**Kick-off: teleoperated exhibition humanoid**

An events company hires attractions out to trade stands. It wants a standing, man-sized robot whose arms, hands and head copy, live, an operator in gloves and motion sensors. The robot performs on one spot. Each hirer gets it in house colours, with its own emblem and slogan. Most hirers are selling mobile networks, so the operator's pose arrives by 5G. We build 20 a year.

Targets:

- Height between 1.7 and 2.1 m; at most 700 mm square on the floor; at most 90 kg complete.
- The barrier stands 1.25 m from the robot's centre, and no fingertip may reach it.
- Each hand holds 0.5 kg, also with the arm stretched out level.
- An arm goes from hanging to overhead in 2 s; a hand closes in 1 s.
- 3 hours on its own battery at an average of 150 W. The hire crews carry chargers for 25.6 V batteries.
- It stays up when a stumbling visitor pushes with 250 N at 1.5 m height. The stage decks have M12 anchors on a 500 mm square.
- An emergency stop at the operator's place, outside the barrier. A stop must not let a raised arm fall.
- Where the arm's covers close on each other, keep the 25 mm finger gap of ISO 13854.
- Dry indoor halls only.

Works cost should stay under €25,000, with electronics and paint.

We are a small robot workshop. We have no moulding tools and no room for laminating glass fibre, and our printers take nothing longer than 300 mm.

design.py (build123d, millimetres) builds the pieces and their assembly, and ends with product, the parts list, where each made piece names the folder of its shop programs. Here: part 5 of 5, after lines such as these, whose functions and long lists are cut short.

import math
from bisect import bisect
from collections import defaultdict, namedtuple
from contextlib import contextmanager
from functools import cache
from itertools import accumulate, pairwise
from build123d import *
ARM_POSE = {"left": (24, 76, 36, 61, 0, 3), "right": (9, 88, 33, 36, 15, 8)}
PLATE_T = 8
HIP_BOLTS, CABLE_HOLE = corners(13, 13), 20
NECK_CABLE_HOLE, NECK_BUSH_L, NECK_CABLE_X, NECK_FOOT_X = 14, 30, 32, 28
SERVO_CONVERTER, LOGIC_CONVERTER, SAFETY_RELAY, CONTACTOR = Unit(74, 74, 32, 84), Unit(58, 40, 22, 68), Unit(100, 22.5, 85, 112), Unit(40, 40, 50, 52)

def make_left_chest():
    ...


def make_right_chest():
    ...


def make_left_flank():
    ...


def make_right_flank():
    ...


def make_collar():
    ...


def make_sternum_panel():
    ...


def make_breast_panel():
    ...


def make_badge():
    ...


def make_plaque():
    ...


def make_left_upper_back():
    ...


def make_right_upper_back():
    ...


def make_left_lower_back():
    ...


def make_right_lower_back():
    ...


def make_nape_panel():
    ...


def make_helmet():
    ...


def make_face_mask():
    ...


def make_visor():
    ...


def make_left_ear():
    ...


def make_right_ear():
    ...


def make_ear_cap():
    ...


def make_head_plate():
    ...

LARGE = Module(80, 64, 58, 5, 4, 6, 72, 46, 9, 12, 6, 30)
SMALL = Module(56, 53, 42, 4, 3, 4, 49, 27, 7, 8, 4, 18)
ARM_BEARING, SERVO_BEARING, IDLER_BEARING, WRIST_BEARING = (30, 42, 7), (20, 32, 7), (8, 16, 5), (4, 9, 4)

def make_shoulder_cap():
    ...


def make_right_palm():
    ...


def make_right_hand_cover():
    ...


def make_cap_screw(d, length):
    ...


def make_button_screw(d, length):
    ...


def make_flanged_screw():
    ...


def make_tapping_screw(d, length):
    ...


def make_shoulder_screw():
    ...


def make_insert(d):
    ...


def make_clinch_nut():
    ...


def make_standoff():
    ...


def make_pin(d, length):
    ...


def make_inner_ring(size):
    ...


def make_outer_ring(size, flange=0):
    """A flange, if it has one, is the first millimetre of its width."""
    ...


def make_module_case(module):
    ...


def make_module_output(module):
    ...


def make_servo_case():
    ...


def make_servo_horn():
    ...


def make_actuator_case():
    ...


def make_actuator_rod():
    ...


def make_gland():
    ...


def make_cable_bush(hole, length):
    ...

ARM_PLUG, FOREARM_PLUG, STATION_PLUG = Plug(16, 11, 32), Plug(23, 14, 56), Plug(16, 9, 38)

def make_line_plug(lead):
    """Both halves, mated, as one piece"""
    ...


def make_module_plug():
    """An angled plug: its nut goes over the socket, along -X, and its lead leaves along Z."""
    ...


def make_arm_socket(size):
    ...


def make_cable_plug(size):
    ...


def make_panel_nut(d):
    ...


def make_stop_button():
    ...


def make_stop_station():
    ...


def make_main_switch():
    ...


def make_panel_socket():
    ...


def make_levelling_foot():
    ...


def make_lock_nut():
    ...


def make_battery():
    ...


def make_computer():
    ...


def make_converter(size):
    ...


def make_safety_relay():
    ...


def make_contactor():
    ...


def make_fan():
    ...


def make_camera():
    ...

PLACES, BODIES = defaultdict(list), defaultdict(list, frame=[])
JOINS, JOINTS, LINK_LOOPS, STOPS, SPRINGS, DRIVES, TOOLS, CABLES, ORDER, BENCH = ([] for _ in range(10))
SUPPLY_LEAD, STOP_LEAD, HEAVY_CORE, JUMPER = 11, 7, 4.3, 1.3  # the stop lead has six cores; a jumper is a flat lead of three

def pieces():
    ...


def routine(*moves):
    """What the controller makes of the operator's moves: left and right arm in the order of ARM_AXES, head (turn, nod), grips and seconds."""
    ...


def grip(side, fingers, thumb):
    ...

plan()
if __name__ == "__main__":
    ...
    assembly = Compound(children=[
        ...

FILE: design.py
        *[place * make_shoulder_cap() for place in PLACES["Shoulder cap"]],  # Shoulder cap
        PLACES["Right palm"][0] * make_right_palm(),  # Right palm-1
        PLACES["Right hand cover"][0] * make_right_hand_cover(),  # Right hand cover-1
        PLACES["Left flank"][0] * make_left_flank(),  # Left flank-1
        PLACES["Right flank"][0] * make_right_flank(),  # Right flank-1
        PLACES["Left chest"][0] * make_left_chest(),  # Left chest-1
        PLACES["Right chest"][0] * make_right_chest(),  # Right chest-1
        PLACES["Breast panel"][0] * make_breast_panel(),  # Breast panel-1
        PLACES["Sternum panel"][0] * make_sternum_panel(),  # Sternum panel-1
        PLACES["Plaque"][0] * make_plaque(),  # Plaque-1
        PLACES["Collar"][0] * make_collar(),  # Collar-1
        PLACES["Badge"][0] * make_badge(),  # Badge-1
        PLACES["Left lower back"][0] * make_left_lower_back(),  # Left lower back-1
        PLACES["Right lower back"][0] * make_right_lower_back(),  # Right lower back-1
        PLACES["Left upper back"][0] * make_left_upper_back(),  # Left upper back-1
        PLACES["Right upper back"][0] * make_right_upper_back(),  # Right upper back-1
        PLACES["Nape panel"][0] * make_nape_panel(),  # Nape panel-1
        PLACES["Head plate"][0] * make_head_plate(),  # Head plate-1
        PLACES["Face mask"][0] * make_face_mask(),  # Face mask-1
        PLACES["Visor"][0] * make_visor(),  # Visor-1
        PLACES["Helmet"][0] * make_helmet(),  # Helmet-1
        PLACES["Left ear"][0] * make_left_ear(),  # Left ear-1
        *[place * make_ear_cap() for place in PLACES["Ear cap"]],  # Ear cap
        PLACES["Right ear"][0] * make_right_ear(),  # Right ear-1
        *[place * make_inner_ring(ARM_BEARING) for place in PLACES["Arm bearing inner ring"]],  # Arm bearing inner ring
        *[place * make_outer_ring(ARM_BEARING) for place in PLACES["Arm bearing outer ring"]],  # Arm bearing outer ring
        *[place * make_cable_plug(ARM_PLUG) for place in PLACES["Arm plug"]],  # Arm plug
        *[place * make_arm_socket(ARM_PLUG) for place in PLACES["Arm socket"]],  # Arm socket
        PLACES["Battery"][0] * make_battery(),  # Battery-1
        *[place * make_button_screw(3, 10) for place in PLACES["Button screw M3x10"]],  # Button screw M3x10
        *[place * make_button_screw(3, 20) for place in PLACES["Button screw M3x20"]],  # Button screw M3x20
        *[place * make_button_screw(3, 25) for place in PLACES["Button screw M3x25"]],  # Button screw M3x25
        *[place * make_button_screw(3, 5) for place in PLACES["Button screw M3x5"]],  # Button screw M3x5
        *[place * make_button_screw(3, 6) for place in PLACES["Button screw M3x6"]],  # Button screw M3x6
        *[place * make_button_screw(3, 8) for place in PLACES["Button screw M3x8"]],  # Button screw M3x8
        *[place * make_button_screw(4, 10) for place in PLACES["Button screw M4x10"]],  # Button screw M4x10
        *[place * make_button_screw(4, 12) for place in PLACES["Button screw M4x12"]],  # Button screw M4x12
        *[place * make_button_screw(4, 14) for place in PLACES["Button screw M4x14"]],  # Button screw M4x14
        *[place * make_button_screw(4, 8) for place in PLACES["Button screw M4x8"]],  # Button screw M4x8
        *[place * make_button_screw(5, 10) for place in PLACES["Button screw M5x10"]],  # Button screw M5x10
        *[place * make_button_screw(5, 16) for place in PLACES["Button screw M5x16"]],  # Button screw M5x16
        *[place * make_button_screw(6, 10) for place in PLACES["Button screw M6x10"]],  # Button screw M6x10
        *[place * make_cable_bush(NECK_CABLE_HOLE, NECK_BUSH_L) for place in PLACES["Cable bush"]],  # Cable bush
        *[place * make_gland() for place in PLACES["Cable gland"]],  # Cable gland
        PLACES["Camera"][0] * make_camera(),  # Camera-1
        *[place * make_cap_screw(3, 10) for place in PLACES["Cap screw M3x10"]],  # Cap screw M3x10
        *[place * make_cap_screw(3, 20) for place in PLACES["Cap screw M3x20"]],  # Cap screw M3x20
        *[place * make_cap_screw(3, 30) for place in PLACES["Cap screw M3x30"]],  # Cap screw M3x30
        *[place * make_cap_screw(3, 45) for place in PLACES["Cap screw M3x45"]],  # Cap screw M3x45
        *[place * make_cap_screw(3, 6) for place in PLACES["Cap screw M3x6"]],  # Cap screw M3x6
        *[place * make_cap_screw(4, 10) for place in PLACES["Cap screw M4x10"]],  # Cap screw M4x10
        *[place * make_cap_screw(4, 12) for place in PLACES["Cap screw M4x12"]],  # Cap screw M4x12
        *[place * make_cap_screw(4, 14) for place in PLACES["Cap screw M4x14"]],  # Cap screw M4x14
        *[place * make_cap_screw(4, 16) for place in PLACES["Cap screw M4x16"]],  # Cap screw M4x16
        *[place * make_cap_screw(4, 25) for place in PLACES["Cap screw M4x25"]],  # Cap screw M4x25
        *[place * make_cap_screw(4, 30) for place in PLACES["Cap screw M4x30"]],  # Cap screw M4x30
        *[place * make_cap_screw(4, 45) for place in PLACES["Cap screw M4x45"]],  # Cap screw M4x45
        *[place * make_cap_screw(4, 50) for place in PLACES["Cap screw M4x50"]],  # Cap screw M4x50
        *[place * make_cap_screw(6, 30) for place in PLACES["Cap screw M6x30"]],  # Cap screw M6x30
        *[place * make_cap_screw(8, 16) for place in PLACES["Cap screw M8x16"]],  # Cap screw M8x16
        PLACES["Charge socket"][0] * make_panel_socket(),  # Charge socket-1
        *[place * make_clinch_nut() for place in PLACES["Clinch nut"]],  # Clinch nut
        PLACES["Computer"][0] * make_computer(),  # Computer-1
        *[place * make_contactor() for place in PLACES["Contactor"]],  # Contactor
        PLACES["Fan"][0] * make_fan(),  # Fan-1
        *[place * make_actuator_case() for place in PLACES["Finger drive case"]],  # Finger drive case
        *[place * make_actuator_rod() for place in PLACES["Finger drive rod"]],  # Finger drive rod
        *[place * make_flanged_screw() for place in PLACES["Flanged screw"]],  # Flanged screw
        *[place * make_cable_plug(FOREARM_PLUG) for place in PLACES["Forearm plug"]],  # Forearm plug
        *[place * make_arm_socket(FOREARM_PLUG) for place in PLACES["Forearm socket"]],  # Forearm socket
        *[place * make_pin(2, 10) for place in PLACES["Hinge pin 2x10"]],  # Hinge pin 2x10
        *[place * make_pin(2, 14) for place in PLACES["Hinge pin 2x14"]],  # Hinge pin 2x14
        *[place * make_pin(2, 16) for place in PLACES["Hinge pin 2x16"]],  # Hinge pin 2x16
        *[place * make_pin(3, 16) for place in PLACES["Hinge pin 3x16"]],  # Hinge pin 3x16
        *[place * make_cable_bush(CABLE_HOLE, 2 * PLATE_T) for place in PLACES["Hip bush"]],  # Hip bush
        *[place * make_inner_ring(IDLER_BEARING) for place in PLACES["Idler bearing inner ring"]],  # Idler bearing inner ring
        *[place * make_outer_ring(IDLER_BEARING, 1) for place in PLACES["Idler bearing outer ring"]],  # Idler bearing outer ring
        *[place * make_insert(3) for place in PLACES["Insert M3"]],  # Insert M3
        *[place * make_insert(4) for place in PLACES["Insert M4"]],  # Insert M4
        *[place * make_module_case(LARGE) for place in PLACES["Large module case"]],  # Large module case
        *[place * make_module_output(LARGE) for place in PLACES["Large module output"]],  # Large module output
        *[place * make_levelling_foot() for place in PLACES["Levelling foot"]],  # Levelling foot
        *[place * make_module_plug() for place in PLACES["Swing plug"]],  # Swing plug
        *[place * make_module_plug() for place in PLACES["Lift plug"]],  # Lift plug
        *[place * make_lock_nut() for place in PLACES["Lock nut"]],  # Lock nut
        PLACES["Logic converter"][0] * make_converter(LOGIC_CONVERTER),  # Logic converter-1
        PLACES["Main switch"][0] * make_main_switch(),  # Main switch-1
        *[place * make_panel_nut(16) for place in PLACES["Panel nut M16"]],  # Panel nut M16
        *[place * make_panel_nut(20) for place in PLACES["Panel nut M20"]],  # Panel nut M20
        *[place * make_panel_nut(22) for place in PLACES["Panel nut M22"]],  # Panel nut M22
        *[place * make_pin(3, 8) for place in PLACES["Pin 3x8"]],  # Pin 3x8
        PLACES["Safety relay"][0] * make_safety_relay(),  # Safety relay-1
        *[place * make_inner_ring(SERVO_BEARING) for place in PLACES["Servo bearing inner ring"]],  # Servo bearing inner ring
        *[place * make_outer_ring(SERVO_BEARING) for place in PLACES["Servo bearing outer ring"]],  # Servo bearing outer ring
        *[place * make_servo_case() for place in PLACES["Servo case"]],  # Servo case
        PLACES["Servo converter"][0] * make_converter(SERVO_CONVERTER),  # Servo converter-1
        *[place * make_servo_horn() for place in PLACES["Servo horn"]],  # Servo horn
        *[place * make_shoulder_screw() for place in PLACES["Shoulder screw"]],  # Shoulder screw
        *[place * make_module_case(SMALL) for place in PLACES["Small module case"]],  # Small module case
        *[place * make_module_output(SMALL) for place in PLACES["Small module output"]],  # Small module output
        *[place * make_standoff() for place in PLACES["Standoff"]],  # Standoff
        PLACES["Station plug"][0] * make_cable_plug(STATION_PLUG),  # Station plug-1
        PLACES["Stop button"][0] * make_stop_button(),  # Stop button-1

        PLACES["Stop plug"][0] * make_line_plug(STOP_LEAD),  # Stop plug-1
        PLACES["Stop socket"][0] * make_panel_socket(),  # Stop socket-1
        PLACES["Stop station"][0] * make_stop_station(),  # Stop station-1
        PLACES["Supply plug"][0] * make_line_plug(SUPPLY_LEAD),  # Supply plug-1
        *[place * make_tapping_screw(2.2, 9.5) for place in PLACES["Tapping screw 2.2x9.5"]],  # Tapping screw 2.2x9.5
        *[place * make_tapping_screw(2.9, 9.5) for place in PLACES["Tapping screw 2.9x9.5"]],  # Tapping screw 2.9x9.5
        *[place * make_tapping_screw(3.5, 16) for place in PLACES["Tapping screw 3.5x16"]],  # Tapping screw 3.5x16
        *[place * make_inner_ring(WRIST_BEARING) for place in PLACES["Wrist bearing inner ring"]],  # Wrist bearing inner ring
        *[place * make_outer_ring(WRIST_BEARING, 0.65) for place in PLACES["Wrist bearing outer ring"]],  # Wrist bearing outer ring
    ])

    product = {
        "name": "Teleoperated exhibition humanoid",
        "yearly": 20,
        "pieces": pieces(),
        "bodies": dict(BODIES),
        "joins": JOINS,  # screws in metal threads of the arms and neck also get threadlocker, which is not listed
        "joints": JOINTS,  # the ranges, with LIFT_LIMITS and the guard's rods, are the controller's limits
        "loops": LINK_LOOPS,
        "stops": STOPS,
        "springs": SPRINGS,
        "drives": DRIVES,
        "tools": TOOLS,
        # Rails. Battery 25.6 V, fused 50 A: through the 60 A main switch and the thick red lead (2 x 6 mm2) in the left leg to the power board.
        # Logic 25.6 V, fused 3 A: the fan, the safety relay, the coils, and the 5 V 5 A converter. That feeds the computer, the camera by USB, and, fused 1 A, the limb boards' controllers.
        # Drives 25.6 V, 21 A at rated torque and 41 A with every motor at its peak, through two 50 A contactors in series.
        #   The safety relay feeds their coils. Each of its two channels runs through the stop button on the back and that of the stop station (thin red lead, right leg, stop socket, black lead).
        #   A stop drops both contactors. The relay picks up again only on the station's reset button, and only if both mirror contacts show the contactors open.
        #   The computer switches the coils' other end, and reads the relay's output and the rail. It charges the rail through 5 ohm before it closes them, and opens them on a fault.
        #   Whenever they open, the 5 ohm are laid across the rail, which a suppressor diode holds under 36 V: the arms' energy goes there, and all eight brakes close.
        #   The fingers' screws lock themselves, so the grip stays; at 4 N a fingertip, a hand can be drawn out of it. If the link is lost, the robot holds its pose under power.
        #   Each joint module holds its driver, encoder and brake output. Swing and lift (6 A peak) are each fused 7 A, on 1 mm2; twist and elbow (2.5 A) 3 A.
        #   Swing: in the torso. Lift: the short loop. Arm twist: the middle loop. Elbow: the long loop, by the forearm's limb board.
        # Servos 7.4 V 25 A for a peak of 20, converted from the drive rail behind a 10 A fuse: to the three limb boards, each fused 10 A, by the long loops and the head lead.
        #   Forearm twist, wrist, neck turn and nod (2.5 A each) and each hand (5 x 0.5 A, from socket to socket) have a lead and a 3 A fuse of their own, with driver and encoder in the unit.
        # CAN is one line from forearm to forearm, out and back along each module's lead, with 120 ohm at each end. The limb boards turn it into the servo bus.
        # Sockets of one shape on a board have one pin-out. The plugs on the boards and inside the shells are not drawn
        "cables": CABLES,
        "order": ORDER,
        "show": routine(
            ((10, 88, 5, 10, 0, 0), (10, 88, 5, 10, 0, 0), (35, 0), grip("left", 0.9, 0) | grip("right", 0.9, 0), 1.5),
            ((30, 120, 0, 60, 50, 20), (15, 18, 90, 80, -40, -15), (-35, -10), grip("left", 0, 0) | grip("right", 0.3, 0.6), 1.7),
            ((35, 32, 125, 85, -40, -20), (25, 115, -15, 70, 45, 20), (0, 15), grip("left", 0.8, 0.85) | grip("right", 0, 0), 1.9),
            (*ARM_POSE.values(), (0, 0), grip("left", 0, 0), 1.4),
        ),
        "spec": {"grams": 76000, "volts": 25.6, "watts": 150, "run_hours": 3},
    }
